**Background**

Campers, market traders and people doing repairs away from the grid need mains power that one person can carry from a car. We want a small portable petrol generator for them. It runs outdoors on ordinary unleaded petrol without mixed-in oil, and feeds power tools as well as chargers and laptops.

**Goals**

- 230 V, 50 Hz, 1,000 W continuous and 1,200 W for short peaks, with a waveform that electronics accept.
- At least 5 hours at 1,000 W on one filling.
- One-hand carrying: no more than 15 kg without fuel. The carrying point must take an upward jerk of 400 N.
- Fits a boot locker: no more than 400 mm long, 360 mm wide and 350 mm high, everything included.
- Starts without any outside supply.
- Engine oil can be checked and topped up with the set standing upright.
- 500 hours of service life.

**Constraints**

- One outlet for the flat three-pin 10 A plug to AS/NZS 3112. Exposed metal is bonded to an earth terminal.
- Electrical parts protected to IP23.
- Full output in air up to 40 °C.
- Sound power no more than 95 dB(A).
- 50,000 sets a year, at a factory cost of no more than 130 euros.
- The maker builds small engines and garden machines. It has machining, press, paint, moulding, die-casting, winding, heat-treatment and electronics lines. Its suppliers offer forgings, extrusions, blow mouldings, laser-cut sheet, sand castings, cut and sintered gears, springs, rubber, plating, batteries and the usual engine accessories.

---

**What the brief asks of the engine and frame**

Alternator and inverter together should reach about 80 %, so 1,000 W at the socket needs 1.25 kW at the shaft. At an assumed 450 g/kWh that burns 0.56 kg or 0.75 L an hour, so five hours need 3.8 L. The mechanical load case is the 400 N jerk, which runs from handle to tank, end frames, tubes and engine.

**Design decisions**

1. **Let the engine run fast and make the 50 Hz electronically.** A two-pole alternator wired straight to the socket ties the engine to 3,000 rpm. At the same mean pressure it would need about 93 cm³ and a heavier alternator, which works against the 15 kg. I choose a four-stroke, which needs no oil in its petrol, of 43.5 mm bore and 36 mm stroke, 53.5 cm³, running at 4,000 to 5,200 rpm. Its mean pressure is 1,250 W / (53.5 cm³ × 43.3 cycles/s) = 5.4 bar, and 6.5 bar at the 1,200 W peak.

2. **Lay the cylinder flat under a tank that is the roof.** With the cylinder upright, the valve cover would end 265 mm above the ground. Air gap, tank and handle add 152 mm, which makes 417 mm against 350. A 4.3 L tank beside the engine (280 × 240 mm) would add 64 mm and make 385 × 355 mm. That is just inside 400 × 360, but bulkier, and the set would hang askew as the fuel runs out. Lying flat, the engine fits beside the control box, with its valve cover in the rear cover's window.

3. **Carry the set by its tank.** The tank is of 1 mm DC01 steel, drawn in two shells and welded. A plastic tank would be lighter, but this one carries the handle and sits 15 mm above a hot shroud. The handle is PA6-GF30, screwed to welded seats with 2 mm doublers. Taken as a simple beam between screws 158 mm apart, 400 N gives 15.8 N m and about 30 MPa at mid-span. The handle arches over the fuel cap and leaves about 30 mm for fingers on each side.

4. **Use moulded end frames and plain tubes.** A welded cradle needs bending, jigs and paint on every set. Two PA6-GF30 frames and three sawn 16 × 1.5 mm tubes serve the cost aim better. If the two lower tubes took all 400 N through the engine's sleeves, each would see 12.3 N m on 227 mm³, or 54 MPa. Silicone sleeves isolate the engine, and four rubber feet the frame. The sleeves also insulate the tubes, so each tube has an earth clip: leads join the lower two to the engine and the upper one to the tank's earth stud.

5. **Clamp the head without bending the deck.** Crankcase and cylinder are one A380 die casting with a cast-iron liner. Four M6 screws pass the deck freely and hold in columns behind it. At 5.4 kN each they press a copper ring of 49/52 mm with 21.6 kN / 238 mm² = 91 MPa. Peak gas at an assumed 45 bar pushes back with 8.5 kN.

6. **Keep the valve train cheap.** A 24-tooth and a 48-tooth gear drive the camshaft. Gears, cams and rockers are sintered to shape, which at 50,000 a year saves hobbing and milling. The two cams are one part, turned over.

7. **Put alternator, fan and starter on one shaft end.** Twelve magnets turn round an 18-tooth stator with a 0.7 mm gap and give 400 to 520 Hz. Fifteen teeth carry power, three the auxiliary and ignition windings. The stack is M400-50A, because plain steel would lose too much at 520 Hz. The fan and a pressed starter cup bolt to the same hub. A recoil starter needs no battery, which the cost aim would hardly bear.

8. **Send one air stream past everything hot.** Air enters by nine slots 7 mm wide. A scroll and a back plate share it between the fins of cylinder and head, the ribbed crankcase and the inverter. A galvanised shroud leads the cylinder's air round the muffler and shields the tank, so one pressing does two jobs.

9. **Keep the mains parts in one box.** The inverter, on its aluminium sink, sits in the control box behind an air deflector of flame-retardant nylon. The DC link is held at 360 V, above the 325 V peak of 230 V mains. A 1.5 mH inductor smooths the output. Engine leads and earths pass one harness plug, so the box comes off as a unit.

10. **Fill oil from the rear window.** A tube rises at 15° from the case cover to a dipstick behind the rear cover's opening, so the set stays upright. A dipper on the rod cap splashes the oil, which saves a pump.

**How the pieces are made**

- *Injection moulded:* PP for the cool covers and the small side panel; PA6-GF30 for muffler plate, frames, fan, scroll, cap and handle. Walls are mostly about 2.5 mm, with draft.
- *Drawn sheet:* tank, neck, flywheel, starter cup and muffler shells; most holes are pierced after drawing.
- *Blanked, some bent:* control panel, shroud, back plate, baffle, dipper, laminations.
- *Die cast, then machined:* crankcase, covers, rod and cap in A380; head and piston in A356. Seats carry machining stock.
- *Forged C45:* crankshaft, with 1.5 mm fillets at pin and shoulders.
- *Headed, hardened, ground:* valves and tappets.
- *Sintered:* gears, cams, rockers, retainers, hub.
- *Sawn:* tubes and heat sink.

**Bought**

Carburettor with choke and throttle motor, recoil starter, ignition parts, fuel cock, breather, 6203 bearings, shaft seal, piston rings, magnets, socket, switch, lamps, inductor, harness plug, earth clips, vent screw and fasteners.

**Order of assembly**

1. Press liner and bearing into the crankcase; insert the tappets.
2. Fit crankshaft with gear, piston with rod, then rod cap and dipper.
3. Fit the camshaft with gear marks in line; close the case cover; fit the shaft seal.
4. Fit the built head, pushrods, rockers, valve cover and plug.
5. Fit coil, back plate, trigger, stator, flywheel group, scroll and starter.
6. Fit carburettor, filter body, muffler and shroud.
7. Clamp the engine to the lower tubes, with their earth leads under two clamp screws; add the upper tube with its earth clip, end frames and feet.
8. Screw on the finished tank; connect its earth, the upper tube's lead and the hose; fit the cap.
9. Fit the wired control box and plug in the harness.
10. Fit rear cover, dipstick, end plates, filter lid and grip. Test insulation, earthing and output.

**Check against the brief**

| Target | Verdict |
|---|---|
| 1,000 W, 1,200 W peak, clean 230 V, 50 Hz | To be tested |
| 5 h per filling | To be tested; about 4.3 L / 0.75 L/h = 5.7 h |
| 15 kg dry | To be weighed; budget 12.8 kg |
| 400 N | To be tested, above all at the tank's welded seats |
| 400 × 360 × 350 mm | Met: 355 × 321 × 310 mm, with choke lever and earth stud; to be checked again with guards and taller feet, for which 39 mm of width and 40 mm of height are left |
| Starts without a supply | Met: recoil starter |
| Oil upright | Met for checking and filling; draining needs the set on blocks |
| 500 h | To be tested once exhaust valve and liner are changed |
| AS/NZS 3112 outlet, exposed metal earthed | Met: outlet and terminal are fitted; control panel, heat sink, engine, carburettor with choke lever, tank and the three frame tubes have earth leads; the small side panel is moulded, because in steel it would need one too |
| IP23 | To be tested |
| Full output at 40 °C | Missed on the estimate, with oil at 156 °C; to be tested once cured |
| 95 dB(A) | To be tested |
| 130 euros | Not costed; served by sintered parts, moulded frames, recoil start and the double-duty shroud; the parts list and assembly time have to be priced before release |

**Weak spots I watch or must cure**

- The sump holds only about 0.125 L, so the level needs frequent checks; a level switch stops the engine when it is low. How much oil goes on one tank of petrol has to be measured, to set the interval.
- The shaft seal is of FKM, because NBR lasts only to about 100 °C. Oil at 156 °C still ages too fast: more of the fan's air must reach the crankcase, and how much the cylinder can spare has to be worked out.
- Both valves are 420 stainless; the exhaust valve will wear sooner than one of exhaust-valve steel, such as 21-4N, and must change to it for the 500 hours.
- The liner is not honed after pressing, so some ovality remains, which costs oil; honing in the crankcase must be added.
- The muffler's own vibration may lie close to the engine's second order at top speed, 173 Hz. Its natural frequency has to be measured on the engine, and its stay stiffened if the two meet.
- The cap's vent has a thumb screw, because a vent that is always open would leak petrol from a set tipped over in a car. The screw and the fuel cock must be shut for carrying and opened for running, because through an open cock a tipped set would leak at the carburettor. Whether the shut cap stays tight with the set on its side has to be tested.
- The handle covers about half the filler from above, so a spout must come in from the side. Spilt petrol can catch fire on the hot engine, and the handle's channel leads it down toward the exhaust outlet, so the filler must move out from under the handle and its spills must run off clear of exhaust, rear window and socket.
- The rear window and open floor let a hand reach hot engine parts. Both need guards with slots no wider than the air inlet's 7 mm, which open for dipstick, spark plug and drain plug; the rear one must bulge outward to clear the valve cover, the lower one needs taller feet to pass under the drain plug, and what these guards cost in cooling has to be tested.

**Open points**

The model that follows does not have these changes yet:

- Moved filler with its run-off, guards and taller feet: no release without them.
- Exhaust valve of exhaust-valve steel, liner honed in place: both due before the 500-hour test.
- Cooler oil: no release until the set passes at 40 °C.

design.py (build123d, millimetres) builds the pieces and their assembly, and ends with product, the parts list, where each made piece names the folder of its shop programs. Part 1 of 4:

FILE: design.py
"""Portable 1 kW inverter generator: a 54 cm3 four-stroke engine in a frame, under its fuel tank."""

from functools import cache
from math import acos, asin, atan2, cos, degrees, hypot, pi, radians, sin, sqrt, tan

from build123d import *


# Housing
END, SEAM, FRONT, REAR = 163, 113, 148, -163  # end faces (y); corner seams, control side and rear side (x)
WALL, GAP, SILL, ROOF, SLIGHT = 2.5, 0.5, 16, 205, 0.7  # SLIGHT: the draft of edges and openings
FRAME_Y = 146
FEET = [(x, y) for y in (-FRAME_Y, FRAME_Y) for x in (-SEAM, SEAM)]
SHOULDER, BROW, BROW_X = 175.5, 194, 71.5  # top edge of an end plate, low at the sides and high between the tank's tabs
PLATE_SCREWS, PLATE_WELL = [(-25, 184), (57, 184), (-18, 36), (87, 36)], 4.5
LID_SCREWS, LID_WELL = [(-77, 128), (-70, 67)], 3
LID_EDGE, LID_GAP = [(-130, 138), (-71, 138), (-31, 86), (-31, 0), (-130, 0)], 2  # the lid moves with the engine
LID_ROOM = (-175, -120, 0, LID_EDGE[0][1] + LID_GAP)  # where the rear cover stands back from it
SIDE_SCREWS = [(y, z) for y in (-FRAME_Y, FRAME_Y) for z in (56, 176)]
BOX_SEAT, REAR_SEAT = 139, -131  # under the heads of the side screws
BOX_NOTCH, REAR_NOTCH = ([(side * 100, -144), (x, -139), (x, 139), (side * 100, 144)] for side, x in ((1, 130), (-1, -124)))  # room for the tank
REAR_WINDOW = (-32, 32, 46, 200, 12)  # for the valve cover, and a spanner on the spark plug
OIL_WINDOW = ((0, 80), (52, 80), 36)  # for the dipstick and the oil bottle's spout
BULGE, BULGE_H, BADGE = (75, 67), 12, (31, 28.5)  # half axes
SLOT_PITCH, SLOT_W, SLOT_END = 12.3, 7, 93
POCKET, POCKET_AT = (65, 42), Pos(-24, 0, 141) * Rot(0, -32, 0)
GRIP_AT = POCKET_AT * Pos(0, -161, -2.5) * Rot(30, 0, 0)
PANEL_X, PANEL_T, SMALL_T = 142, 1, 2  # SMALL_T: the small panel is moulded, and so needs no earth lead
PANEL, SMALL_PANEL, LOUVRE = (-128, 128, 91, 197), (-128, -9, 36, 81), (2, 128, 36, 81)
PANEL_SCREWS = [(y, z) for y in (-97, 0, 97) for z in (99, 189)]
SMALL_SCREWS = [(-118, 58.5), (-19, 58.5)]
SOCKET, SOCKET_D = (-83, 138), 36
SOCKET_SCREWS = [(SOCKET[0], SOCKET[1] + rise) for rise in (-25, 25)]
EARTH, SWITCH, LAMPS, LAMP_D = (-56, 108), (-31, 139), [(-9, 145), (8, 145)], 8
PILOT, SMALL_PILOT, CLEAR, SMALL_CLEAR = 3.8, 3.3, 5.3, 4.6  # holes for tapping screws 4.8 and 4.2

# Tank and handle
SHEET, TANK_X, TANK_W, TANK_L = 1, 3.5, 125.5, 141  # middle, half width and half length of the dome
TANK_SCREWS = [(-91.5, 185), (91.5, 185)]
DECK_Z, PAD_T, SQUEEZED = 241, 2, 1.6  # floor of the handle's channel; rubber sheet, free and fitted
HANDLE_X, HANDLE_L, HANDLE_W, HANDLE_LEG, HANDLE_H, HANDLE_SEAT, HANDLE_WALL = 13, 91, 27, 24, 67, 25, 3.4
HANDLE_SCREWS = [(HANDLE_X, side * (HANDLE_L - HANDLE_LEG / 2)) for side in (-1, 1)]
FILLER, CAP_D = (27, 0), 72
NECK_D, NECK_H, MOUTH, STRAINER_HOLE = 60, 13, 42, 34
LUG, LUG_T, RAMP = (23, 7), 2, (0.8, 15)  # half length and half width; depth and angle of its lead-in
CAP_TURN, CAP_STOP, STOP_R = 90, (40, 50), 19.3  # two teeth in the neck's mouth end the cap's turn
VENT, VENT_TOP = (8.5, 8.5), 16  # the cap's vent, and the height of its mouth
SEAT_D, SEAT_H, DOUBLER, DOUBLER_T = 14, SQUEEZED + HANDLE_SEAT - HANDLE_WALL, 18, 2
TANK_FLOOR, COCK, COCK_Z, HOSE_X, TANK_EARTH = 173, (-100, -70), 152, -126, (94, -10)
NIPPLE_Z, NIPPLE_L, HOSE_GRIP = 88, 18, 10  # the carburettor's inlet lies under the cock's outlet, and both point to -y
STRAINER_L = 29  # it lifts out past the handle

# Frame and inverter
TUBE_D, SLEEVE_D, SLEEVE_L, TUBES = 16, 24, 20, [(-71, 30), (71, 30), (76, 153)]
TUBE_EARTHS = (72, 72, -18)  # y of the tubes' earth clips
FRAME_T, WEB, FRAME_LOW, SPIGOT_D = 20, 3, 26, 15
SINK_X, SINK_T, SINK_Y, SINK_Z = 126, 4, (-12, 124), (38, 150)
SINK_SCREWS, SINK_EARTH = [(30, 145), (112, 145), (-3.5, 43.5)], (46, 145)  # all clear of the board: the inverter comes out as one unit
BOARD, BOARD_T, STANDOFF = (-22, 130, 48, 140), 1.6, 8
BOARD_SCREWS = [(-5, 53.5), (118, 53.5), (12, 105), (104, 118)]
TRANSISTORS, LEG_DROP, LEGS, LEG_HOLE = [(y, 77.5) for y in (26, 46, 66, 86)], 15.5, (-4.2, 0, 4.2), 1.3
STATOR_PLUG, OUTPUT_PLUG, INDUCTOR_PLUG, POLE_PITCH = (11, 134), (122, 132), (119.5, 68), 7.62  # first poles (y, z)
AUX_PLUG, LAMP_PLUG, MOTOR_PLUG, PIN_PITCH = (38, 134), (73, 134), (90, 134), 2.5
BOX_FLOOR, MODULE_SCREW, INDUCTOR_SCREW, WEB_T = PANEL_X - WALL, (-30, 109), (-80, 63), 3  # WEB_T: under their screws
HARNESS, HARNESS_EDGE, HARNESS_Z = (-35, 115), (-7, 7, -22, 22), (-3.5, 14)  # the plug of the engine's leads, and of the earths of engine and tank
HARNESS_PITCH, HARNESS_RECESS = (6, 4.2), 7  # its terminals lie out of a finger's reach
DEFLECTOR_X, DEFLECTOR_T, DEFLECTOR_SCREWS = (136, 106, 71), 2, [(-74, 99), (60, 158.5)]  # its rim and its two floors
DEFLECTOR = [(-110, 134, 33, 171, 8), (-24, 134, 54, 142, 6)]

# Engine, about its crank axis; u runs along the cylinder, toward -x
CRANK = (9, 99)
BORE, THROW, ROD_L, CROWN = 43.5, 18, 60, 16  # 53.5 cm3
PIN_D, CRANKPIN_D, PLAY, TIGHT, STOCK = 10, 16, 0.04, 0.03, 0.5
GASKET, RUBBER_GASKET, DECK, HEAD_L, HEAD_W = 0.5, 0.6, 94.5, 30, 35  # gaskets: fitted, and the rubber ones free
FIN_ROOT, FIN_Z, FIN_Y, FIN_GAP, FIN_GAPS = 29, 58, 56, 4.5, (103, 110.25, 117.5)  # the head's fins reach out over the exhaust port
HEAD_FACE = DECK + GASKET
HEAD_TOP, SEAT_U, PORT_U = HEAD_FACE + HEAD_L, HEAD_FACE + 6.5, HEAD_FACE + 18
LINER_D, LINER_L, COLLAR_D, COLLAR_T, RELIEF = 48, 54.5, 53, 4, 0.5  # RELIEF: radius of the groove at the collar's root
FIRE_RING, LIP_H = (49, 52), 0.3  # it lies over the collar's seat, and a lip on the liner centres it
TUNNEL, TUNNEL_R = (-17.5, 17.5, -42.5, -24), 28.75  # for the pushrods, outside this radius
ROOM = [(-60.5, 43, 8), (43, 43, 21), (43, -70, 21), (-60.5, -70, 21)]
JOINT, FLOOR, COLUMN, COVER_T = 38, -25, -38, 4  # y of the cover's joint, the case's floor and its columns' far ends; the cover's thickness
CASE_BOLTS = [(-58, 48), (40, -67), (-57.5, -67), (49, -13), (-9, 48), (40, 40), (-9, -75)]
DOWELS = [(-36, 48), (48, -38)]
RIB_T, RIB_PITCH, RIB_TIP = 2.5, 8.5, 56  # cooling ribs on the case's top and on its side toward the inverter
TOP_RIBS, SIDE_RIBS = [DOWELS[0][0] + RIB_PITCH * k for k in range(-1, 3)], [CASE_BOLTS[3][1] + RIB_PITCH * k for k in range(-4, 6)]
SPOKE_PITCH, SPOKE_H = 15, 7  # radial cooling ribs on its end wall, in degrees, and their height
HEAD_BOLTS = [(y, z) for y in (-29, 29) for z in (-22.5, 22.5)]
HEAD_COLUMN = [(-82.5, -68.5, 4.6), (-68.5, -62, 3.8)]  # they pass the deck freely and hold in columns that rise from the case: ends (x), half width
BEARING, SEAL_D = (17, 40, 12), 30  # 6203
BEARING_SEAT, LINER_FIT = BEARING[1] - 0.015, LINER_D + 3 * TIGHT  # the liner stays tight in the hot cylinder
MODULE, TEETH, CAM, GEAR_Y, GEAR_T = 1.25, 24, (-27, -36), 27, 8
MESH, TIMING_KEY, TIMING_SEAT = degrees(atan2(CAM[1], CAM[0])), (3, 6), 1.8  # from crank to cam; DIN 6885 key 3 x 3 x 6, and its depth in the shaft
CAM_BASE, CAM_LIFT, CAM_T, CAM_BORE, CAMSHAFT_D, JOURNAL_D, PINION_BORE = 10, 4, 6, 11, 10, 8, 18
WEB_Y, WEIGHT_R, PIN_FILLET = (7.5, 20.5), 30, 1.5  # the webs balance the big end and 60 % of what reciprocates
SHOULDER_D, SHOULDER_FILLET = 22, 1.5  # where the shafts leave the webs
VALVE_Y, STEM_D, GUIDE_D, GUIDE_L, TAPPET_D, TAPPET_L, CUP = 11, 4, 8, 17, 8, 42, 3
VALVES = {"inlet": (-VALVE_Y, 465), "exhaust": (VALVE_Y, 255)}  # y, and the crank's angle after firing at full lift
SPRING_L, PIVOT, ROCKER_T, LID_H, LID_BOLTS = 19, (153, -19), 7.6, 40.5, [(0, 5), (0, -33)]
SPRING_D, SPRING_WIRE, SPRING_COILS, SPRING_FREE = 13, 1.5, 5.5, 24.5
RETAINER_U = HEAD_TOP + SPRING_L
TIP_U, LASH = RETAINER_U + 5.5, 0.1
PLUG_AT = Plane((-SEAT_U - 9, 0, 22), x_dir=(0, 1, 0), z_dir=(-1, 0, 1))  # seat of an M10 x 1 plug
SPOT_D, BREATHER = 20, (-18, -23.4, 2)  # the breather's place on the valve cover
SHROUD, SHROUD_SCREWS = (-HEAD_TOP, -66), [(-99, y) for y in (-25, 45)]
SHIELD, SHIELD_Y, SHIELD_LOW, SHIELD_LIP = (-143, 42), (50, 125), -50, -112  # the shroud's hood over the muffler
SHIELD_SCREW, SHIELD_NOTCH, EAR = (106, -10), (64, -13), 8  # (y, z) on its outer wall: the screw into the baffle's ear, the corner that the oil filler passes; the ear's half width
BEAD_W, BEAD_H, TOP_BEADS, WALL_BEADS = 4, 3, [((-130, y), (29, y)) for y in (62, 113)], [((76, -38), (76, 45))]  # they keep the hood from drumming
PORT_D, FLANGE_BOLTS, FLANGE_T, INSULATOR_L, CARB_L = 11, [(0, -14), (0, 14)], 3, 17, 46
CARB_Y = -HEAD_W - INSULATOR_L - 2 * GASKET
FILTER = [(-112, 52, 6), (-63, 52, 6), (-63, 135, 14), (-112, 135, 6)]
BREATHER_INLET = (-94, 128)
FILTER_FLOOR, FILTER_RIM, FOAM_T, PARTITION, FOAM_RIB = CARB_Y - CARB_L - GASKET, -152, 12, -89, (-97, -95, 64, 118)
CHOKE, CHOKE_Z, CHOKE_TURN, CHOKE_SWING = (CRANK[0] - PORT_U, -91), 165.5, -65, 22
CHOKE_OFFSET, CHOKE_THROW = 16, 6.8  # the lever's post stands beside the shaft, and its fork turns the shaft's crank
CHOKE_POST = (CHOKE[0] + CHOKE_OFFSET, CHOKE[1])
CHOKE_PLATE = CHOKE_SWING + 2 * degrees(asin(CHOKE_OFFSET * sin(radians(CHOKE_SWING / 2)) / CHOKE_THROW))  # 75 degrees from open to shut
CHOKE_L, CHOKE_W, CHOKE_T, CHOKE_TAB, CHOKE_EYE = 91, 7, 1.5, (10, 11), 5.8  # tab: length and height
CHOKE_STEP = CHOKE_T + 0.2  # the screw tightens on the post's step, and the lever stays free under its head
MUFFLER, MUFFLER_Y, MUFFLER_H, PIPE_D, PIPE_X, PIPE_L = (77, 42, 22), 96, 26, 14, 60, 48
TAIL = (CRANK[0] - PORT_U + 2 * PIPE_X, CRANK[1])
SADDLES = [(x - CRANK[0], z - CRANK[1]) for x, z in TUBES]
CLAMP_Y, CLAMP_BOLT, CLAMP_T, CLAMP_TAIL, SADDLE_Z = (-18, 26), 24, 3, 8, -60
OIL_CAP, OIL_SENSOR, SUMP_Z, COIL_BOLT = 13, -30, -77.5, (26, 0, 57)
OIL_FULL, OIL_LOW, OIL_SLOPE = -48.5, -53, 15  # levels with the set upright, and the rise of the filler toward the rear cover
OIL_PORT = Plane((-56, 52, OIL_FULL), x_dir=(0, 1, 0), z_dir=(-cos(radians(OIL_SLOPE)), 0, sin(radians(OIL_SLOPE))))  # on the case cover
OIL_TUBE, OIL_SPIGOT = (18, 12, 106), (16, 16)  # diameter, bore and length; diameter and length
OIL_POCKETS, POCKET_LOW, POCKET_HIGH, POCKET_Y = [(6.5, 12), (16, 28)], -9, 11, 61  # the spigot passes two walls, and the dipstick ends beyond them

# Alternator and starter
STATOR_Y, LAMINATIONS, LAMINATION_T, STATOR_R, STATOR_BOLT = -53, 30, 0.5, 54.8, 31
TOOTH_W, MAGNET_ARC = 9, 20  # MAGNET_ARC: in degrees
FLYWHEEL_Y, FLYWHEEL_D, FLYWHEEL_H, FLYWHEEL_T = -48, 124, 32, 3
FAN_Y, FAN_T, FAN_BOLT, CUP_D, CUP_H, CUP_T = FLYWHEEL_Y - FLYWHEEL_H, 3, 18, 56, 39, 1.5
TRIGGER_TURN, ADVANCE = -15, 25  # the spark comes so many degrees before top dead centre
NOTCH_TURN = TRIGGER_TURN - ADVANCE
HUB_Y, HUB_L, TAPER, HUB_SPIGOT, KEY, KEY_Z = -50, 35, 1 / 10, 22, (4, 16, -74), 4.5  # the taper drives, the key (width, length, y) sets the timing
HUB_T, RIVET_D = 8.5, 4
HOUSING_Y, STARTER_Y, STARTER_BOLT, PAWL = -107.5, -119, 60, (15, 12)
SCROLL = [(70, 70, 69.5), (70, -70, 69.5), (-91, -70, 69), (-91, 70, 30)]  # the fan housing widens toward the cylinder
HEAD_DUCT, HEAD_DUCT_Y, SPOUT, SPOUT_Y = (-128, -70, 22, 62, 4), -54, (50, 93, -38, -14), -60  # its branches to the head and to the inverter
GROMMET, GROMMET_D = (56, 14), 14

VIEWS = {"X": Plane.YZ, "Y": Plane.XZ, "Z": Plane.XY}
WAYS = {"X": Vector(1, 0, 0), "Y": Vector(0, 1, 0), "Z": Vector(0, 0, 1)}


def outline(points, inset=0):
    """A polygon of corners (u, v) or (u, v, radius), moved inward by inset."""
    with BuildSketch() as s:
        add(Face(Wire.make_polygon([p[:2] for p in points])))
        for u, v, r in (p for p in points if len(p) > 2 and p[2]):
            fillet(s.vertices().sort_by_distance((u, v, 0))[0], r)
        if inset:
            offset(amount=-inset, kind=Kind.INTERSECTION)
    return s.sketch


def rect(u0, u1, v0, v1, r=0, inset=0):
    u0, u1, v0, v1, r = u0 + inset, u1 - inset, v0 + inset, v1 - inset, r and r - inset
    return outline([(u0, v0, r), (u1, v0, r), (u1, v1, r), (u0, v1, r)])


def discs(d, *centres):
    with BuildSketch() as s, Locations(*centres or [(0, 0)]):
        Circle(d / 2)
    return s.sketch


def slot(a, b, width):
    with BuildSketch() as s:
        SlotCenterPoint(((a[0] + b[0]) / 2, (a[1] + b[1]) / 2), b, width)
    return s.sketch


def polar(r, *angles):
    return [(r * cos(radians(a)), r * sin(radians(a))) for a in angles]


def swung(corners, angle):
    """Corners of an outline, turned about the origin."""
    c, s = cos(radians(angle)), sin(radians(angle))
    return [(u * c - v * s, u * s + v * c, *radius) for u, v, *radius in corners]


def pad(sketch, axis, start, end, draft=0, mode=Mode.ADD):
    """Extrudes a sketch in (y, z), (x, z) or (x, y) along the axis; the draft narrows it toward the end."""
    way = WAYS[axis] * (end - start)
    solids = [Solid.extrude(face, way) for face in (Pos(WAYS[axis] * start) * (VIEWS[axis] * sketch)).faces()]
    if draft:
        root = Plane(WAYS[axis] * start, z_dir=way)
        solids = [s.draft([f for f in s.faces() if abs(f.normal_at().dot(way)) < 1e-5], root, draft) for s in solids]
    add(solids, mode=mode)


def cut(sketch, axis, start, end, draft=0):
    pad(sketch, axis, start, end, draft, Mode.SUBTRACT)


def trim(sketch, axis, start=-400, end=400, draft=0):
    pad(sketch, axis, start, end, draft, Mode.INTERSECT)


def lathe(profile, axis="Z", at=(0, 0, 0), mode=Mode.ADD):
    """Revolves a profile of (radius, height) about an axis through at."""
    solid = Solid.revolve((Plane.XZ * outline(profile)).face(), 360, Axis.Z)
    add(Plane(at, z_dir=WAYS[axis]) * solid, mode=mode)


def hole(at, along, d, depth, **finish):
    """A drilled hole; finish: tap, tap_depth and pitch, or ream."""
    return {"at": at, "along": along, "d": d, "depth": depth, **finish}


def drill(holes):
    for h in holes:
        r, depth, wide = h["d"] / 2, h["depth"], h.get("tap", h.get("ream", 0)) / 2
        mouth = [(wide, 0), (wide, h.get("tap_depth", depth - 0.5)), (r, h.get("tap_depth", depth - 0.5))] if wide else [(r, 0)]
        tool = Solid.revolve((Plane.XZ * outline([(0, 0), *mouth, (r, depth), (0, depth + 0.6 * r)])).face(), 360, Axis.Z)
        add(Plane(h["at"], z_dir=h["along"]) * tool, mode=Mode.SUBTRACT)


def tube(outer, inner, length, start=0):
    with BuildPart() as p:
        pad(discs(outer) - discs(inner), "Z", start, start + length)
    return p.part


def both(half):
    """A polygon's corners with their mirror images across u = 0."""
    return [(-u, *rest) for u, *rest in half[::-1]] + half


# ---------------------------------------------------------------- housing
def hoods(feet, inset):
    for x, y in feet:
        lathe([(0, 6 - inset), (26.5 - inset, 10.5 - inset), (25.5 - inset, 21), (20 - inset, 41.5 - inset / 2), (0, 50 - inset)], at=(x, y, 0))


def hood_mouths(feet):
    for x, y in feet:
        lathe([(0, 0), (30, 0), (30, 12), (0, 7.5)], at=(x, y, 0), mode=Mode.SUBTRACT)


def wells(points, depth, d, inset):
    cut(discs(d + 2 * inset, *points), "Y", -END - 20, -END + depth + inset, 1.5)


def opening(sketch):
    cut(sketch, "Y", -END - 17, -FRAME_Y + 1, SLIGHT)


def oval(half_axes, y, inset=0):
    return Plane.XZ.offset(-y) * Pos(*CRANK) * Face(Wire([Edge.make_ellipse(half_axes[0] - inset, half_axes[1] - inset)]))


@cache
def end_form(inset, starter):
    """The solid behind an end plate's face, moved inward by inset."""
    top = -END - BULGE_H + inset
    with BuildPart() as p:
        pad(outline([(-END, 240), (-END, 23), (-END + 2, 19), (-END + 8, SILL), (-120, SILL - 4), (-120, 240)], inset), "X", -150, 150)
        hoods(FEET[:2], inset)
        if starter:
            add(Solid.make_loft([w.outer_wire() for w in (oval(BULGE, -END + inset + 1, inset - 0.5), oval(BULGE, top, inset + 6.5), oval(BADGE, top - 3))], True))
            add(Solid.extrude(oval(BADGE, top - 3, 0.5 - inset), (0, 0.9, 0)), mode=Mode.SUBTRACT)
            wells(LID_SCREWS, LID_WELL, 14.5, inset)
            cut(outline([(-106, 157), (-38, 157), (-38, 182), (-58, 182), (-58, 173), (-106, 173)], -inset), "Y", -END - 1, -END + 4 + inset, 3)
            add(pocket(inset), mode=Mode.SUBTRACT)
        wells(PLATE_SCREWS, PLATE_WELL, 17.5, inset)
    return p.part


def pocket(grown):
    """The starter grip's slanted pocket, with a valley along its floor."""
    half_l, half_w = POCKET[0] / 2, POCKET[1] / 2
    with BuildPart() as p:
        pad(outline([(-END - 20, -half_w - 5), (-END + 11, -half_w + 12), (-END + 6, half_w - 1), (-END - 20, half_w + 1)], -grown), "X", -50, 50)
        trim(rect(-half_l - 1, half_l + 1, -40, 40, inset=-grown), "Y", -END - 19, -END + 20, 3)
    return POCKET_AT * p.part


@cache
def end_shell(starter):
    side = SEAM - GAP
    with BuildPart() as p:
        add(end_form(0, starter))
        add(end_form(WALL, starter), mode=Mode.SUBTRACT)
        trim(outline(both([(BROW_X, BROW), (BROW_X, SHOULDER), (side, SHOULDER), (side, 0)])), "Y", -FRAME_Y, -200, SLIGHT)
        hood_mouths(FEET[:2])
        opening(discs(CLEAR + 0.4, *PLATE_SCREWS))
    return p.part


def make_starter_plate():
    with BuildPart() as p:
        add(end_shell(True))
        opening(outline(LID_EDGE, -LID_GAP))
        for rise in (SLOT_PITCH * k for k in range(-4, 5)):
            low, high = (CRANK[1] + rise + side * SLOT_W / 2 for side in (-1, 1))
            starts = [CRANK[0] + 55 * sqrt(1 - ((z - CRANK[1]) / 53) ** 2) for z in (low, high)]
            opening(outline([(starts[0], low), (SLOT_END, low), (SLOT_END, high), (starts[1], high)]))
        opening(outline([(-89, 164), (-43, 164), (-43, 179), (-52, 179), (-52, 170), (-89, 170)]))  # choke lever
        opening(Pos(POCKET_AT.position.X, POCKET_AT.position.Z) * Rot(0, 0, -POCKET_AT.orientation.Y) * rect(-11, 11, -19, 4, 5))  # rope guide
    return p.part

def make_filter_lid():
    with BuildPart() as p:
        add(end_shell(True))
        trim(outline(LID_EDGE), "Y", -FRAME_Y + 1, -200, SLIGHT)
        add(lid_rim())
        opening(discs(SMALL_CLEAR + 0.6, *LID_SCREWS))
        opening(rect(-103, -85, 40, 45.5, 1.5))
    return p.part


def lid_rim():
    """The wall that meets the filter body"""
    with BuildPart() as p:
        pad(outline(FILTER, 0.1) - outline(FILTER, 2.4) - rect(-104, -82, 40, 60), "Y", -END + 1, FILTER_RIM, SLIGHT)  # air comes in below
        pad(discs(10.5, *LID_SCREWS) + rect(*FOAM_RIB), "Y", -END + 1, FILTER_RIM, SLIGHT)
        add(end_form(WALL / 2, True), mode=Mode.INTERSECT)
    return p.part


def make_muffler_plate():
    with BuildPart() as p:
        add(end_shell(False))
        for z in range(54, 168, 9):
            opening(rect(-92, -3, z, z + 5, 2) + rect(3, 92, z, z + 5, 2) - discs(44, TAIL))
        opening(discs(34, TAIL))
    return mirror(p.part, Plane.XZ)


def side_wells(start, seat, inset):
    cut(discs(15.5 + 2 * inset, *SIDE_SCREWS), "X", start, seat, 1.5)

@cache
def box_form(inset):
    """The solid behind the control box's face, moved inward by inset."""
    back = SEAM - 10
    with BuildPart() as p:
        pad(outline([(back, -END - 1.5), (134, 3 - END, 6), (FRONT, -144, 6), (FRONT, 144, 6), (134, END - 3, 6), (back, END + 1.5)], inset), "Z", 0, 250)
        trim(outline([(back, 20), (FRONT - 4, 22), (FRONT + 2, 28), (FRONT + 2, ROOF - 7), (FRONT - 3, ROOF - 2.5), (back, ROOF - 1)], inset), "Y")
        hoods(FEET[1::2], inset)
        for window in (PANEL, SMALL_PANEL, LOUVRE):
            cut(rect(*window, 6, -inset), "X", FRONT + 1, PANEL_X - inset, 5)
        side_wells(FRONT + 1, BOX_SEAT - inset, inset)
    return p.part


def box_rib():
    """Meets the air deflector's rim, so that the inverter's air leaves by the louvre"""
    with BuildPart() as p:
        pad(rect(*DEFLECTOR[0], -0.2) - rect(*DEFLECTOR[0], 1.8), "X", FRONT, DEFLECTOR_X[0] + GAP, SLIGHT)
        add(box_form(WALL / 2), mode=Mode.INTERSECT)
    return p.part


def make_control_box():
    floor, bosses = BOX_FLOOR, [*SINK_SCREWS[:2], MODULE_SCREW, INDUCTOR_SCREW, *DEFLECTOR_SCREWS]
    with BuildPart() as p:
        add(box_form(0))
        add(box_form(WALL), mode=Mode.SUBTRACT)
        trim(rect(SEAM, 200, 0, 250), "Y")
        hood_mouths(FEET[1::2])
        cut(outline(BOX_NOTCH), "Z", ROOF - 6, ROOF)
        add(box_rib())
        pad(discs(8.5, *PANEL_SCREWS, *SMALL_SCREWS), "X", floor + 1, floor - 8, 1)
        pad(discs(9, *bosses), "X", floor + 1, SINK_X, 1)
        pad(discs(9, SINK_SCREWS[2]), "X", FRONT - 1, SINK_X, 1)
        cut(discs(SMALL_PILOT + 0.1, *bosses), "X", SINK_X, floor + 0.5, SLIGHT)
        cut(discs(SMALL_PILOT + 0.1, SINK_SCREWS[2]), "X", SINK_X, FRONT - 2, SLIGHT)
        cut(discs(SMALL_PILOT + 0.1, *PANEL_SCREWS, *SMALL_SCREWS), "X", PANEL_X, floor - 9, SLIGHT)
        cut(discs(CLEAR, *SIDE_SCREWS), "X", FRONT, SEAM)
        cut(outline([(-106, 106), (-66, 106), (-66, 99), (-47, 99), (-47, 127), (18, 127), (18, 169), (-106, 169)]), "X", FRONT, floor - 1)
        for k in range(7):
            z = LOUVRE[2] + 3 + 6 * k
            cut(rect(LOUVRE[0] + 4, LOUVRE[1] - 4, z, z + 3, 1), "X", FRONT, floor - 1)
            if k:
                pad(rect(LOUVRE[0] - 1, LOUVRE[1] + 1, z - 3, z), "X", PANEL_X, FRONT - 1.5, 8)  # slats
    return p.part


@cache
def rear_form(inset):
    back = 10 - SEAM
    with BuildPart() as p:
        pad(outline([(back, -END - 1.5), (-132, 3 - END, 5), (REAR, -62, 60), (REAR, 62, 60), (-132, END - 3, 5), (back, END + 1.5)], inset), "Z", 0, 250)
        trim(outline([(back, 20), (-150, 23), (REAR - 5, 36), (REAR - 5, 184), (-128, 195), (-125, ROOF - 2), (back, ROOF - 1)], inset), "Y")
        hoods(FEET[::2], inset)
        side_wells(REAR, REAR_SEAT + inset, inset)
    return p.part


def make_rear_cover():
    with BuildPart() as p:
        add(rear_form(0))
        add(rear_form(WALL), mode=Mode.SUBTRACT)
        trim(rect(-200, -SEAM, 0, 250), "Y")
        hood_mouths(FEET[::2])
        cut(outline(REAR_NOTCH), "Z", ROOF - 15, ROOF)
        cut(rect(*LID_ROOM), "X", -SEAM, GAP - SEAM - LID_GAP)
        cut(discs(CLEAR, *SIDE_SCREWS), "X", REAR - 1, -SEAM)
        cut(rect(*REAR_WINDOW) + slot(*OIL_WINDOW), "X", REAR - 1, -140, SLIGHT)
        cut(discs(44, (COCK[1], COCK_Z)) + discs(12, (-76, 50)), "X", REAR - 1, -SEAM)  # fuel cock and drain screw
        for z in range(62, 170, 9):
            cut(rect(74, 130, z, z + 5, 2), "X", REAR - 1, -SEAM)
    return p.part


def make_control_panel():
    with BuildPart() as p:
        pad(rect(*PANEL, 6, 1.5), "Z", 0, PANEL_T)
        cut(discs(SMALL_CLEAR, *PANEL_SCREWS) + discs(4.5, *SOCKET_SCREWS) + discs(SOCKET_D + 0.5, SOCKET) + discs(5.3, EARTH) + discs(LAMP_D, *LAMPS), "Z", 0, PANEL_T)
        cut(Pos(*SWITCH) * rect(-6.5, 6.5, -9.6, 9.6), "Z", 0, PANEL_T)  # rocker switch cut-out 13 x 19.2
    return p.part


def make_small_panel():
    with BuildPart() as p:
        pad(rect(*SMALL_PANEL, 6, 2), "Z", 0, SMALL_T, SLIGHT)
        cut(discs(SMALL_CLEAR, *SMALL_SCREWS), "Z", 0, SMALL_T, SLIGHT)
    return p.part


# ---------------------------------------------------------------- tank
def dome(inset):
    """The tank's lengthwise section: steep ends, bevels and a crown."""
    with BuildSketch() as s:
        with BuildLine():
            Polyline((-121, 241), (-136, 230), (-TANK_L - 5, 182), (TANK_L + 5, 182), (136, 230), (121, 241))
            ThreePointArc((121, 241), (0, 251), (-121, 241))
        make_face()
        if inset:
            offset(amount=-inset, kind=Kind.INTERSECTION)
    return s.sketch


@cache
def tank_form(inset):
    """The solid under the tank's top skin, moved inward by inset."""
    mitre = inset * tan(pi / 8)
    with BuildPart() as p:
        pad(outline(both([(98, DECK_Z), (119, 237), (132, 228), (TANK_L + 1, 182)]), inset), "X", HANDLE_X - 40, HANDLE_X + 40)
        for side in (-1, 1):
            bank = HANDLE_X + side * (30 + mitre)
            pad(dome(inset), "X", bank, side * 200)
            pad(dome(inset), "X", bank, bank - side * 11, 45)
        trim(Pos(TANK_X, 0) * outline(both([(TANK_W - 21, 262), (TANK_W - 6, 230, 40), (TANK_W + 4, 190)]), inset), "Y")
        trim(Pos(TANK_X, 0) * outline(polar(TANK_W + TANK_L - 4, 0, 90, 180, 270), inset * 1.08), "Z", 190, 260, 22)
        lathe([(0, DECK_Z - inset), (37 + mitre, DECK_Z - inset), (57 + mitre, DECK_Z + 20 - inset), (0, DECK_Z + 20)], at=(*FILLER, 0), mode=Mode.SUBTRACT)
        pad(outline(both([(END, ROOF + SHEET, 3), (END, 150)]), inset), "X", -160, 170)
    return p.part


def make_tank_top():
    side, tab = SEAM - GAP, SHOULDER + 1
    with BuildPart() as p:
        add(tank_form(0))
        add(tank_form(SHEET), mode=Mode.SUBTRACT)
        trim(outline([(-side, -END - 1), (side, -END - 1), (side, 4 - END), (134, 4 - END, 3), (FRONT - 3, -143, 3), (FRONT - 3, 143, 3), (134, END - 4, 3), (side, END - 4),
                      (side, END + 1), (-side, END + 1), (-side, END - 4), (-130, END - 12, 3), (-130, 12 - END, 3), (-side, 4 - END)]), "Z")
        trim(outline(both([(BROW_X + 1, BROW + 1), (BROW_X + 1, tab), (160, tab), (160, 300)])), "Y")
        cut(discs(CLEAR, *TANK_SCREWS), "Y", -200, 200)
        cut(discs(STRAINER_HOLE, FILLER), "Z", ROOF, 300)
    return p.part


@cache
def pan_form(inset):
    """The solid inside the tank's bottom skin, moved inward by inset."""
    with BuildPart() as p:
        pad(rect(-118, 124, -133, 133, 24, inset), "Z", ROOF + 10, TANK_FLOOR + inset, 3)
        pad(rect(-170, 170, -180, 180), "Z", ROOF - SHEET + inset, ROOF + 20)
        fillet(p.edges().filter_by_position(Axis.Z, 0, TANK_FLOOR + 2), 6 - inset)
        fillet(p.faces().filter_by(Plane.XY).sort_by(Axis.Z)[1].inner_wires()[0].edges(), 4 + inset)
    return p.part


def make_tank_bottom():
    with BuildPart() as p:
        add(pan_form(0))
        add(pan_form(SHEET), mode=Mode.SUBTRACT)
        trim(outline([(-130, -149, 8), (134, -152, 3), (FRONT - 5, -142, 3), (FRONT - 5, 142, 3), (134, 152, 3), (-130, 149, 8)]), "Z")
        cut(discs(12.2, COCK), "Z", 0, ROOF)
    return p.part


def cup_form(d, depth, r, inset):
    """The solid under the outer face of a drawn cup that stands mouth down on z = 0, moved inward by inset."""
    with BuildPart() as p:
        pad(discs(d - 2 * inset), "Z", -10, depth - inset)
        fillet(p.edges().sort_by(Axis.Z)[-1], r - inset)
    return p.part


def cup(d, depth, r, thickness):
    return split(cup_form(d, depth, r, 0) - cup_form(d, depth, r, thickness), Plane.XY, mode=Mode.PRIVATE)


def neck_form(inset):
    with BuildPart() as p:
        add(cup_form(NECK_D, NECK_H, 3.5, inset))
        pad(discs(2 * NECK_D), "Z", -12, SHEET - inset)
        fillet(p.edges().filter_by(GeomType.CIRCLE).sort_by_distance((NECK_D / 2, 0, 0))[0], 2.5 + inset)
    return p.part


def sectors(r, start, end):
    """Two opposite sectors of a disc."""
    return discs(2 * r) & Sketch([outline([*polar(1, turn + end, turn + start), *polar(2 * r, turn + start, turn + (start + end) / 2, turn + end)]).face() for turn in (0, 180)])


def make_filler_neck():
    with BuildPart() as p:
        add(neck_form(0))
        add(neck_form(SHEET), mode=Mode.SUBTRACT)
        trim(discs(NECK_D + 12), "Z", 0, 50)
        cut(discs(MOUTH) - sectors(MOUTH, *CAP_STOP) + discs(2 * STOP_R) + rect(-LUG[0], LUG[0], -LUG[1], LUG[1], 3, -0.6), "Z", NECK_H - 2, 50)
    return p.part


def seat_holes():
    return [hole((0, 0, SEAT_H), (0, 0, -1), 5, 14, tap=6, tap_depth=12)]


def make_handle_seat():
    with BuildPart() as p:
        pad(discs(SEAT_D), "Z", 0, SEAT_H)
        drill(seat_holes())
    return p.part


def make_doubler():  # spreads a seat's load inside the tank
    with BuildPart() as p:
        pad(rect(-DOUBLER, DOUBLER, -DOUBLER, DOUBLER, 6), "Z", 0, DOUBLER_T)
    return p.part


def make_outlet_boss():
    with BuildPart() as p:
        lathe([(5, -8), (9, -8), (9, 0), (6, 0), (6, SHEET), (5, SHEET)])  # M10 x 1.25 for the fuel cock
    return p.part


def cap_form(inset):
    with BuildPart() as p:
        pad(discs(CAP_D - 2 * inset), "Z", -3 - inset * 4, 8, 2)
        lathe([(0, 7), (CAP_D / 2 - 0.5 - inset, 7), (CAP_D / 2 - 3 - inset, 10 - inset), (24.5, 13 - inset), (0, 13 - inset)])
        cut(discs(16 + 2 * inset, *polar(CAP_D / 2 + 6, *range(0, 360, 36))), "Z", 20, -20, 1.5)
    return p.part


def make_fuel_cap():
    """Its origin is the top of the filler neck."""
    with BuildPart() as p:
        add(cap_form(0))
        add(cap_form(WALL), mode=Mode.SUBTRACT)
        lathe([(24.2, 11), (26.4, 11), (26.2, 3.2), (25.8, SQUEEZED), (24.8, SQUEEZED), (24.4, 3.2)])  # a bead bears on the seal, outside the neck's notches
        pad(discs(MOUTH) - discs(MOUTH - 5), "Z", 11, -SHEET - LUG_T, 1)  # centres it in the neck
        cut(sectors(MOUTH / 2 + 1, CAP_STOP[0] - CAP_TURN, CAP_STOP[1]) - discs(20), "Z", -SHEET - LUG_T, 0.6, SLIGHT)  # the neck's teeth run here
        cut(rect(-LUG[1], LUG[1], -LUG[0], LUG[0], inset=-0.15), "Z", -SHEET - LUG_T, -SHEET)  # drives the lug plate
        pad(discs(10), "Z", 11, -SHEET, 1)
        pad(rect(-20, 20, -1, 1) + rect(-1, 1, -20, 20), "Z", 11, 3, 1)
        cut(discs(PILOT + 0.1), "Z", -SHEET, 11, SLIGHT)
        for end in (2, VENT_TOP):
            pad(discs(9.6, VENT), "Z", 12, end, 1)  # the vent's raised mouth keeps rain out
        drill([hole((*VENT, VENT_TOP), (0, 0, -1), 4.2, 16, tap=5, tap_depth=13)])
    return p.part


def make_cap_seal():
    with BuildPart() as p:
        pad(discs(NECK_D - 5) - discs(MOUTH - 1.8), "Z", 0, PAD_T)
    return p.part


def make_lug_plate():
    with BuildPart() as p:
        pad(rect(-LUG[0], LUG[0], -LUG[1], LUG[1], 3) - discs(5), "Z", -LUG_T, 0)
        trim(outline(both([(LUG[1] - RAMP[0] / tan(radians(RAMP[1])), 0), (LUG[1], -RAMP[0]), (LUG[1], -LUG_T)])), "X")
    return p.part


def make_strainer():
    floor = 1.5 - STRAINER_L
    with BuildPart() as p:
        lathe([(18.2, 0.1), (18.2, 0.9), (16.4, 2.7), (15.3, 2.7), (12.1, floor), (0, floor), (0, floor - 1.9), (13.4, -STRAINER_L), (16.6, 0)])  # its bevelled rim finds the neck's mouth
        pad(rect(15.4, 16.9, -3.5, 3.5), "Z", 1.5, 8.5, 1)  # lifting tab
        for side in (-1, 1):
            cut(rect(-9, -1.5, floor + 3.5, -5) + rect(1.5, 9, floor + 3.5, -5), "X", side * 20, 0, 1)
    return p.part


def make_strainer_mesh():
    with BuildPart() as p:
        lathe([(14.8, -2), (14.5, -2), (11.8, 1.5 - STRAINER_L), (12.1, 1.5 - STRAINER_L)])
    return p.part


def handle_arch(inset):
    """The room under the handle, grown by inset."""
    return outline(both([(HANDLE_L - HANDLE_LEG - 2.5, HANDLE_H - 21, 14), (HANDLE_L - HANDLE_LEG, -5)]), -inset)


def make_handle():
    half = HANDLE_W / 2
    with BuildPart() as groove:
        pad(rect(-9.8, 9.8, -110, 110), "Z", HANDLE_H + 1, HANDLE_SEAT, 0.6)
        cut(handle_arch(HANDLE_WALL), "X", -20, 20)
    with BuildPart() as p:
        pad(outline(both([(HANDLE_L - 1, HANDLE_H, 32), (HANDLE_L, 0)])), "X", -half - 1, half + 1)
        trim(rect(-half, half, -100, 100), "Z", 0, HANDLE_H + 1, 0.8)
        cut(handle_arch(0), "X", -20, 20)
        chamfer([e for e in p.edges() if abs(e.center().X) > half - 2 and e.center().Z > 1], 1.8)
        add(groove.part, mode=Mode.SUBTRACT)
        for _, y in HANDLE_SCREWS:
            cut(rect(HANDLE_WALL - half, half - HANDLE_WALL, y - 9.3, y + 9.3, 2), "Z", 0, HANDLE_SEAT - HANDLE_WALL, 1)
            cut(discs(6.6, (0, y)), "Z", HANDLE_SEAT, HANDLE_SEAT - 5, 1)
    return p.part


def make_handle_pad():
    with BuildPart() as p:
        pad(rect(-HANDLE_W / 2, HANDLE_W / 2, -HANDLE_LEG / 2, HANDLE_LEG / 2, 2) - discs(SEAT_D + 0.2), "Z", 0, PAD_T)
    return p.part


# ---------------------------------------------------------------- frame
def end_frame(inward):
    """An H section about its mid plane; inward: the sign of y toward the engine."""
    edge = [(-126, FRAME_LOW, 8), (126, FRAME_LOW, 8), (126, 198, 16), (-126, 198, 16)]
    window, hanger = (-114, 114, 46, 179, 4), TUBES[2]
    with BuildPart() as p:
        for side in (-1, 1):
            pad(outline(edge) - rect(*window), "Y", 0, side * FRAME_T / 2, 1)
            cut(outline(edge, 2.6) - rect(*window, -2.6), "Y", side * FRAME_T / 2, side * WEB / 2, 1)
            pad(discs(9.6, *PLATE_SCREWS, *TANK_SCREWS), "Y", 0, side * FRAME_T / 2, 1)
            pad(discs(TUBE_D + 11, hanger) + rect(hanger[0] - 9, hanger[0] + 9, hanger[1], 180), "Y", 0, side * WEB / 2, 1)
            pad(discs(TUBE_D + 7, *TUBES[:2]), "Y", 0, side * WEB / 2, 1)
        pad(rect(hanger[0] - 1.5, hanger[0] + 1.5, hanger[1], 180), "Y", 0, -inward * FRAME_T / 3, 1)
        pad(discs(9.4, *TANK_SCREWS), "Y", -inward * WEB, inward * (FRAME_Y - END + SHEET), 1)
        pad(discs(TUBE_D + 7, *TUBES), "Y", 0, inward * 22, 1)
        cut(discs(TUBE_D + 0.4, *TUBES), "Y", inward * 22, inward * (WEB / 2 + 3), 0.55)
        cut(discs(TUBE_D - 0.1, *TUBES), "Y", inward * WEB / 2, inward * (WEB / 2 + 3))
        cut(discs(PILOT + 0.2, *PLATE_SCREWS, *TANK_SCREWS), "Y", -inward * 17, inward * FRAME_T / 2, 0.55)
        for inner, seat in ((window[1] + 1, BOX_SEAT - WALL), (window[0] - 1, REAR_SEAT + WALL)):
            bosses = [(0, z) for _, z in SIDE_SCREWS[:2]]
            pad(discs(9.6, *bosses), "X", inner, seat)
            cut(discs(PILOT + 0.15, *bosses), "X", seat, inner, 0.55)
        pad(discs(SPIGOT_D, (-SEAM, 0), (SEAM, 0)), "Z", FRAME_LOW + 1, 12)
        cut(discs(SPIGOT_D - 6, (-SEAM, 0), (SEAM, 0)), "Z", 12, FRAME_LOW - 0.5, 1)
    return p.part


def make_front_frame():
    return end_frame(1)


def make_back_frame():
    return end_frame(-1)


def make_frame_tube():
    return tube(TUBE_D, TUBE_D - 3, 2 * FRAME_Y - WEB, WEB / 2 - FRAME_Y)


def make_sleeve():
    return tube(SLEEVE_D, TUBE_D - 0.4, SLEEVE_L, -SLEEVE_L / 2)


def make_foot():
    socket = SPIGOT_D / 2 - 0.3
    with BuildPart() as p:
        lathe([(0, 7), (6.5, 7), (7, 0), (11.5, 0), (12, 17), (16.5, 15), (17.5, 0), (22, 0, 2), (22.5, 12), (21, 19), (13, FRAME_LOW), (socket, FRAME_LOW), (socket, 11), (0, 11)])
    return p.part


def make_clamp():
    """A one-hole strap; its origin is under the bolt and the sleeve lies toward -x."""
    r, centre = SLEEVE_D / 2 - 0.5, (-CLAMP_BOLT, SADDLES[0][1] - SADDLE_Z)
    with BuildPart() as p:
        with BuildSketch(Plane.XZ):
            with BuildLine():
                FilletPolyline((7, 0), (r - CLAMP_BOLT, 0), (r - CLAMP_BOLT, centre[1]), radius=2 * CLAMP_T)
                arc = CenterArc(centre, r, 0, -95)
                Line(arc @ 1, arc @ 1 + (arc % 1) * CLAMP_TAIL)
                offset(amount=CLAMP_T, side=Side.LEFT)
            make_face()
        extrude(amount=8, both=True)
        cut(discs(5.5), "Z", -CLAMP_T, 0)
    return p.part


# ---------------------------------------------------------------- inverter
def sink_section():
    fins = [(x, 50.5 + 6 * k + rise) for k in range(7) for x, rise in ((0, -1), (12.5, -0.8), (12.5, 0.8), (0, 1))]
    return [(-SINK_T, SINK_Z[0]), (0, SINK_Z[0]), *fins, (0, SINK_Z[1]), (-SINK_T, SINK_Z[1])]


def sink_holes():
    return [*(hole((-SINK_T, y, z), (1, 0, 0), 4.5, 5) for y, z in SINK_SCREWS),
            *(hole((-SINK_T, y, z), (1, 0, 0), 2.5, 7, tap=3, tap_depth=6) for y, z in BOARD_SCREWS + TRANSISTORS),
            hole((-SINK_T, *SINK_EARTH), (1, 0, 0), 3.3, 8, tap=4, tap_depth=6)]


def make_heat_sink():
    with BuildPart() as p:
        pad(outline(sink_section()), "Y", *SINK_Y)
        drill(sink_holes())
    return p.part


@cache
def deflector_form(inset):
    with BuildPart() as p:
        for window, floor in zip(DEFLECTOR, DEFLECTOR_X[1:]):
            pad(rect(*window, inset), "X", DEFLECTOR_X[0], floor + inset, 1)
        cut(discs(11 + 2 * inset, *DEFLECTOR_SCREWS), "X", DEFLECTOR_X[1] - 1, SINK_X - DEFLECTOR_T + inset, 1)
    return p.part


def make_deflector():
    """Takes the air from the fan housing's spout to the heat sink, and keeps fingers from what is live."""
    high = DEFLECTOR_X[1]
    inlet = rect(SPOUT_Y, COLUMN + 2, CRANK[1] + SPOUT[2], CRANK[1] + SPOUT[3], 2)
    with BuildPart() as p:
        add(deflector_form(0))
        add(deflector_form(DEFLECTOR_T), mode=Mode.SUBTRACT)
        cut(discs(SMALL_CLEAR, *DEFLECTOR_SCREWS), "X", SINK_X, SINK_X - DEFLECTOR_T)
        cut(inlet + Pos(*HARNESS) * rect(*HARNESS_EDGE, 0, -0.1), "X", high, high + DEFLECTOR_T)
    return p.part

def make_inverter_board():
    """Seen from its parts: x runs along the product's -y."""
    with BuildPart() as p:
        pad(rect(-BOARD[1], -BOARD[0], *BOARD[2:]), "Z", 0, BOARD_T)
        cut(discs(3.2, *[(-y, z) for y, z in BOARD_SCREWS]), "Z", 0, BOARD_T)
        cut(discs(LEG_HOLE, *[(leg - y, z - LEG_DROP) for y, z in TRANSISTORS for leg in LEGS]), "Z", 0, BOARD_T)
    return p.part


# ---------------------------------------------------------------- engine
def saddle(x, z, side):
    """The crankcase's foot over a sleeve, with the pad for its clamp outboard."""
    low = SADDLE_Z - z - 0.8
    arm = outline([(-20, 9.5), (-13, 9.5), (-10, 4.5), (0, low), (CLAMP_BOLT + 5, low), (CLAMP_BOLT + 5, 17), (0, 17), (-10, 14.5), (-20, 14.5)]) - discs(SLEEVE_D - 1.6)
    return Pos(x, z) * (arm if side > 0 else mirror(arm, Plane.YZ, mode=Mode.PRIVATE))

def case_room():
    with BuildPart() as p:
        pad(outline(ROOM), "Y", JOINT + STOCK, FLOOR, 1)
        pad(discs(BEARING[1] - 0.5), "Y", FLOOR, FLOOR - BEARING[2] + 0.3, 1)
        pad(discs(SEAL_D - 0.5), "Y", FLOOR, -45, 0.6)
        pad(discs(JOURNAL_D - 0.6, CAM), "Y", FLOOR, FLOOR - 10.5, 2)
    return p.part


def cylinder_room():
    tunnel = rect(*TUNNEL, 2) - discs(2 * TUNNEL_R)
    with BuildPart() as guides:
        for side in (-1, 1):
            pad(rect(side * 4.5, side * 20, CAM[1] - 8, CAM[1] + 6.2), "X", -64, -75, 1.5)
        cut(discs(TAPPET_D - 1, (-VALVE_Y, CAM[1]), (VALVE_Y, CAM[1])), "X", -75, -64, 2)
    with BuildPart() as p:
        pad(discs(LINER_D - 0.25), "X", -DECK - 1, -58, 0.55)
        pad(tunnel, "X", -DECK - 1, -64.5, 0.8)
        add(guides.part, mode=Mode.SUBTRACT)
    return p.part


def case_ribs():
    """They run along the fan's air, and carry off the oil's heat."""
    with BuildSketch() as s:
        with Locations(*((x, 0) for x in TOP_RIBS)):
            Rectangle(RIB_T, RIB_TIP, align=(Align.CENTER, Align.MIN))
        with Locations(*((0, z) for z in SIDE_RIBS)):
            Rectangle(RIB_TIP, RIB_T, align=(Align.MIN, Align.CENTER))
    return s.sketch


def case_spokes():
    root = FLOOR - 3.5
    with BuildSketch() as s, PolarLocations(BEARING[1] / 2 + 2, 360 // SPOKE_PITCH):
        Rectangle(70, RIB_T, align=(Align.MIN, Align.CENTER))
    with BuildPart() as p:
        pad(s.sketch, "Y", root, root - SPOKE_H, 2)
        trim(outline(ROOM, 2), "Y", FLOOR, COLUMN, 2)
    return p.part


@cache
def crankcase_casting():
    with BuildPart() as p:
        for side, end, column in ((1, JOINT + STOCK, JOINT + STOCK), (-1, FLOOR - 3.5, COLUMN + SHEET)):
            pad(outline(ROOM, -4.2), "Y", 0, end, 1)
            pad(discs(9.6, *CASE_BOLTS), "Y", 0, column, 0.6)
            pad(discs(8.6, *DOWELS), "Y", 0, end, 0.6)
            for (x, z), hand in zip(SADDLES, (-1, 1)):
                pad(saddle(x, z, hand), "Y", 0, end, 0.6)
            pad(case_ribs(), "Y", 0, end, SLIGHT)
            pad(rect(-90, -62, -46, -18), "Y", 0, side * 21, 1)
            add(fins(side))
        pad(discs(LINER_D + 9), "X", -90, -62)
        pad(discs(BEARING[1] + 8) + discs(16, CAM), "Y", FLOOR - 3, -41, 1.5)
        add(case_spokes())
        pad(discs(SEAL_D + 8), "Y", -40, -45, 1.5)
        pad(discs(9.4, *polar(STATOR_BOLT, 90, 210, 330)), "Y", FLOOR - 3, STATOR_Y, 1)
        for post in polar(STATOR_BOLT, 90, 210, 330):
            pad(slot((0, 0), post, 5), "Y", FLOOR - 3, -40, 1)
        pad(discs(22, (OIL_CAP, 0), (OIL_SENSOR, 0)), "Z", -70, SUMP_Z - STOCK)
        pad(discs(9, COIL_BOLT[:2]), "Z", 43, COIL_BOLT[2])
        add([case_room(), cylinder_room()], mode=Mode.SUBTRACT)
    return p.part


def fins(side):
    with BuildPart() as p:
        for u0, u1 in ((67.5, 70), (74.4, 76.9), (81.3, 83.8), (88.2, DECK + 0.8)):
            pad(rect(-u1, -u0, -49, FIN_Z - GAP), "Y", 0, side * 37, 0.7)
        for _, z in HEAD_BOLTS[:2]:
            for x0, x1, half in HEAD_COLUMN:
                pad(rect(x0, x1, z - half, z + half), "Y", 0, side * 35, 0.55)
        trim(rect(-36, 36, -50, FIN_Z, 6), "X")
    return p.part


def case_holes():
    """The holes that are drilled in a jig."""
    m5 = {"tap": 5, "tap_depth": 17}
    return [*(hole((x, JOINT, z), (0, -1, 0), 4.2, 20, **m5) for x, z in CASE_BOLTS),
            *(hole((x, JOINT, z), (0, -1, 0), 3.8, 7.5, ream=4) for x, z in DOWELS),
            hole((CAM[0], FLOOR, CAM[1]), (0, -1, 0), 7.8, 11, ream=JOURNAL_D),
            *(hole((x, COLUMN + SHEET, z), (0, 1, 0), 4.2, 20, **m5) for x, z in CASE_BOLTS[:4]),
            *(hole((x, STATOR_Y, z), (0, 1, 0), 4.2, 15, tap=5, tap_depth=12) for x, z in polar(STATOR_BOLT, 90, 210, 330)),
            *(hole((-DECK, y, z), (1, 0, 0), 6.6, 8) for y, z in HEAD_BOLTS),
            *(hole((-DECK, y, z), (1, 0, 0), 5, 28.5, tap=6, tap_depth=26.5) for y, z in HEAD_BOLTS),
            *(hole((-75, y, CAM[1]), (1, 0, 0), 7.8, 18, ream=TAPPET_D) for y in (-VALVE_Y, VALVE_Y)),
            *(hole((-64.5, 0, CAM[1] + rise), (1, 0, 0), 4, 7) for rise in (-3, 3)),  # oil return, and breather above it
            *(hole((x + side * CLAMP_BOLT, y, SADDLE_Z), (0, 0, 1), 4.2, 12, tap=5, tap_depth=10) for (x, _), side in zip(SADDLES, (-1, 1)) for y in CLAMP_Y),
            *(hole((x, 0, SUMP_Z), (0, 0, 1), 12.5, 16, tap=14, pitch=1.5, tap_depth=14) for x in (OIL_CAP, OIL_SENSOR)),  # oil drain and level switch
            hole(COIL_BOLT, (0, 0, -1), 4.2, 12, tap=5, tap_depth=10)]


def make_crankcase():
    with BuildPart() as p:
        add(crankcase_casting())
        cut(rect(-120, 120, -100, 100), "Y", JOINT, JOINT + 2)
        cut(discs(BEARING_SEAT), "Y", FLOOR, FLOOR - BEARING[2])
        cut(discs(SEAL_D), "Y", FLOOR, -46)
        cut(rect(-40, 40, -51, FIN_Z + 1), "X", -DECK, -DECK - 2)
        cut(discs(COLLAR_D), "X", -DECK, COLLAR_T - DECK)
        cut(discs(LINER_D), "X", -DECK, -57)
        cut(discs(24, (OIL_CAP, 0), (OIL_SENSOR, 0)), "Z", SUMP_Z, SUMP_Z - 2)
        for (x, _), side in zip(SADDLES, (-1, 1)):
            cut(rect(x + side * 6, x + side * 32, -50, 50), "Z", SADDLE_Z, SADDLE_Z - 2)
        drill(case_holes())
    return p.part


def along_filler(start, end, wall=0):
    """An outline on the case cover, in line with the oil filler."""
    return Pos(OIL_PORT.origin.X, OIL_FULL) * Rot(0, 0, -OIL_SLOPE) * rect(start, end, POCKET_LOW - wall, POCKET_HIGH + wall, 1.5 + wall / 2)


def cover_room():
    with BuildPart() as p:
        for pocket_ends in OIL_POCKETS:
            pad(along_filler(*pocket_ends), "Y", JOINT - STOCK, POCKET_Y, 1.5)
        pad(discs(BEARING[1] - 0.5), "Y", JOINT - STOCK, JOINT + BEARING[2] - 0.3, 1)
        pad(discs(SEAL_D), "Y", JOINT + BEARING[2] - 0.5, JOINT + BEARING[2] + 1)
        pad(discs(JOURNAL_D - 0.6, CAM), "Y", JOINT - STOCK, JOINT + 10.5, 2)
    return p.part


def cover_casting():
    top = JOINT + COVER_T
    with BuildPart() as p:
        pad(outline(ROOM, -3.6) + discs(11, *CASE_BOLTS) + discs(9.6, *DOWELS), "Y", JOINT - STOCK, top, 2)
        pad(discs(BEARING[1] + 8) + discs(16, CAM), "Y", top, top + 12, 2)
        for x, z in CASE_BOLTS:
            reach = 1 - 10 / hypot(x, z)
            pad(slot((0, 0), (x * reach, z * reach), 3), "Y", top, top + 5, 3)
        pad(along_filler(0, OIL_POCKETS[1][1] + COVER_T, COVER_T), "Y", top, POCKET_Y + 3, 1.5)
        add(cover_room(), mode=Mode.SUBTRACT)
    return p.part


FILLER_SEAT = [hole(tuple(OIL_PORT.origin), tuple(-OIL_PORT.z_dir), OIL_SPIGOT[0] - 0.2, OIL_SPIGOT[1] + 2, ream=OIL_SPIGOT[0])]


def make_case_cover():  # its joint is closed with liquid sealant
    inward = (0, 1, 0)
    with BuildPart() as p:
        add(cover_casting())
        cut(rect(-120, 120, -100, 100), "Y", JOINT, JOINT - 2)
        cut(discs(BEARING_SEAT), "Y", JOINT, JOINT + BEARING[2])
        drill([*(hole((x, JOINT, z), inward, 5.5, 5) for x, z in CASE_BOLTS), *(hole((x, JOINT, z), inward, 3.8, 6, ream=4) for x, z in DOWELS),
               hole((CAM[0], JOINT, CAM[1]), inward, 7.8, 11, ream=JOURNAL_D), *FILLER_SEAT])
    return p.part


def oil_filler_profile():
    """Its origin is the shoulder up to which it is pressed in, 0.05 tight."""
    (outer, bore, length), spigot, grip = OIL_TUBE, (OIL_SPIGOT[0] + 0.05) / 2, OIL_SPIGOT[1]
    return [(bore / 2, -grip), (spigot - 0.3, -grip), (spigot, 1 - grip), (spigot, 0), (outer / 2, 0), (outer / 2, length), (bore / 2, length)]


FILLER_THREAD = hole((0, 0, OIL_TUBE[2]), (0, 0, -1), 12.5, 17, tap=14, pitch=1.5, tap_depth=14)


def make_oil_filler():
    with BuildPart() as p:
        lathe(oil_filler_profile())
        drill([FILLER_THREAD])
    return p.part
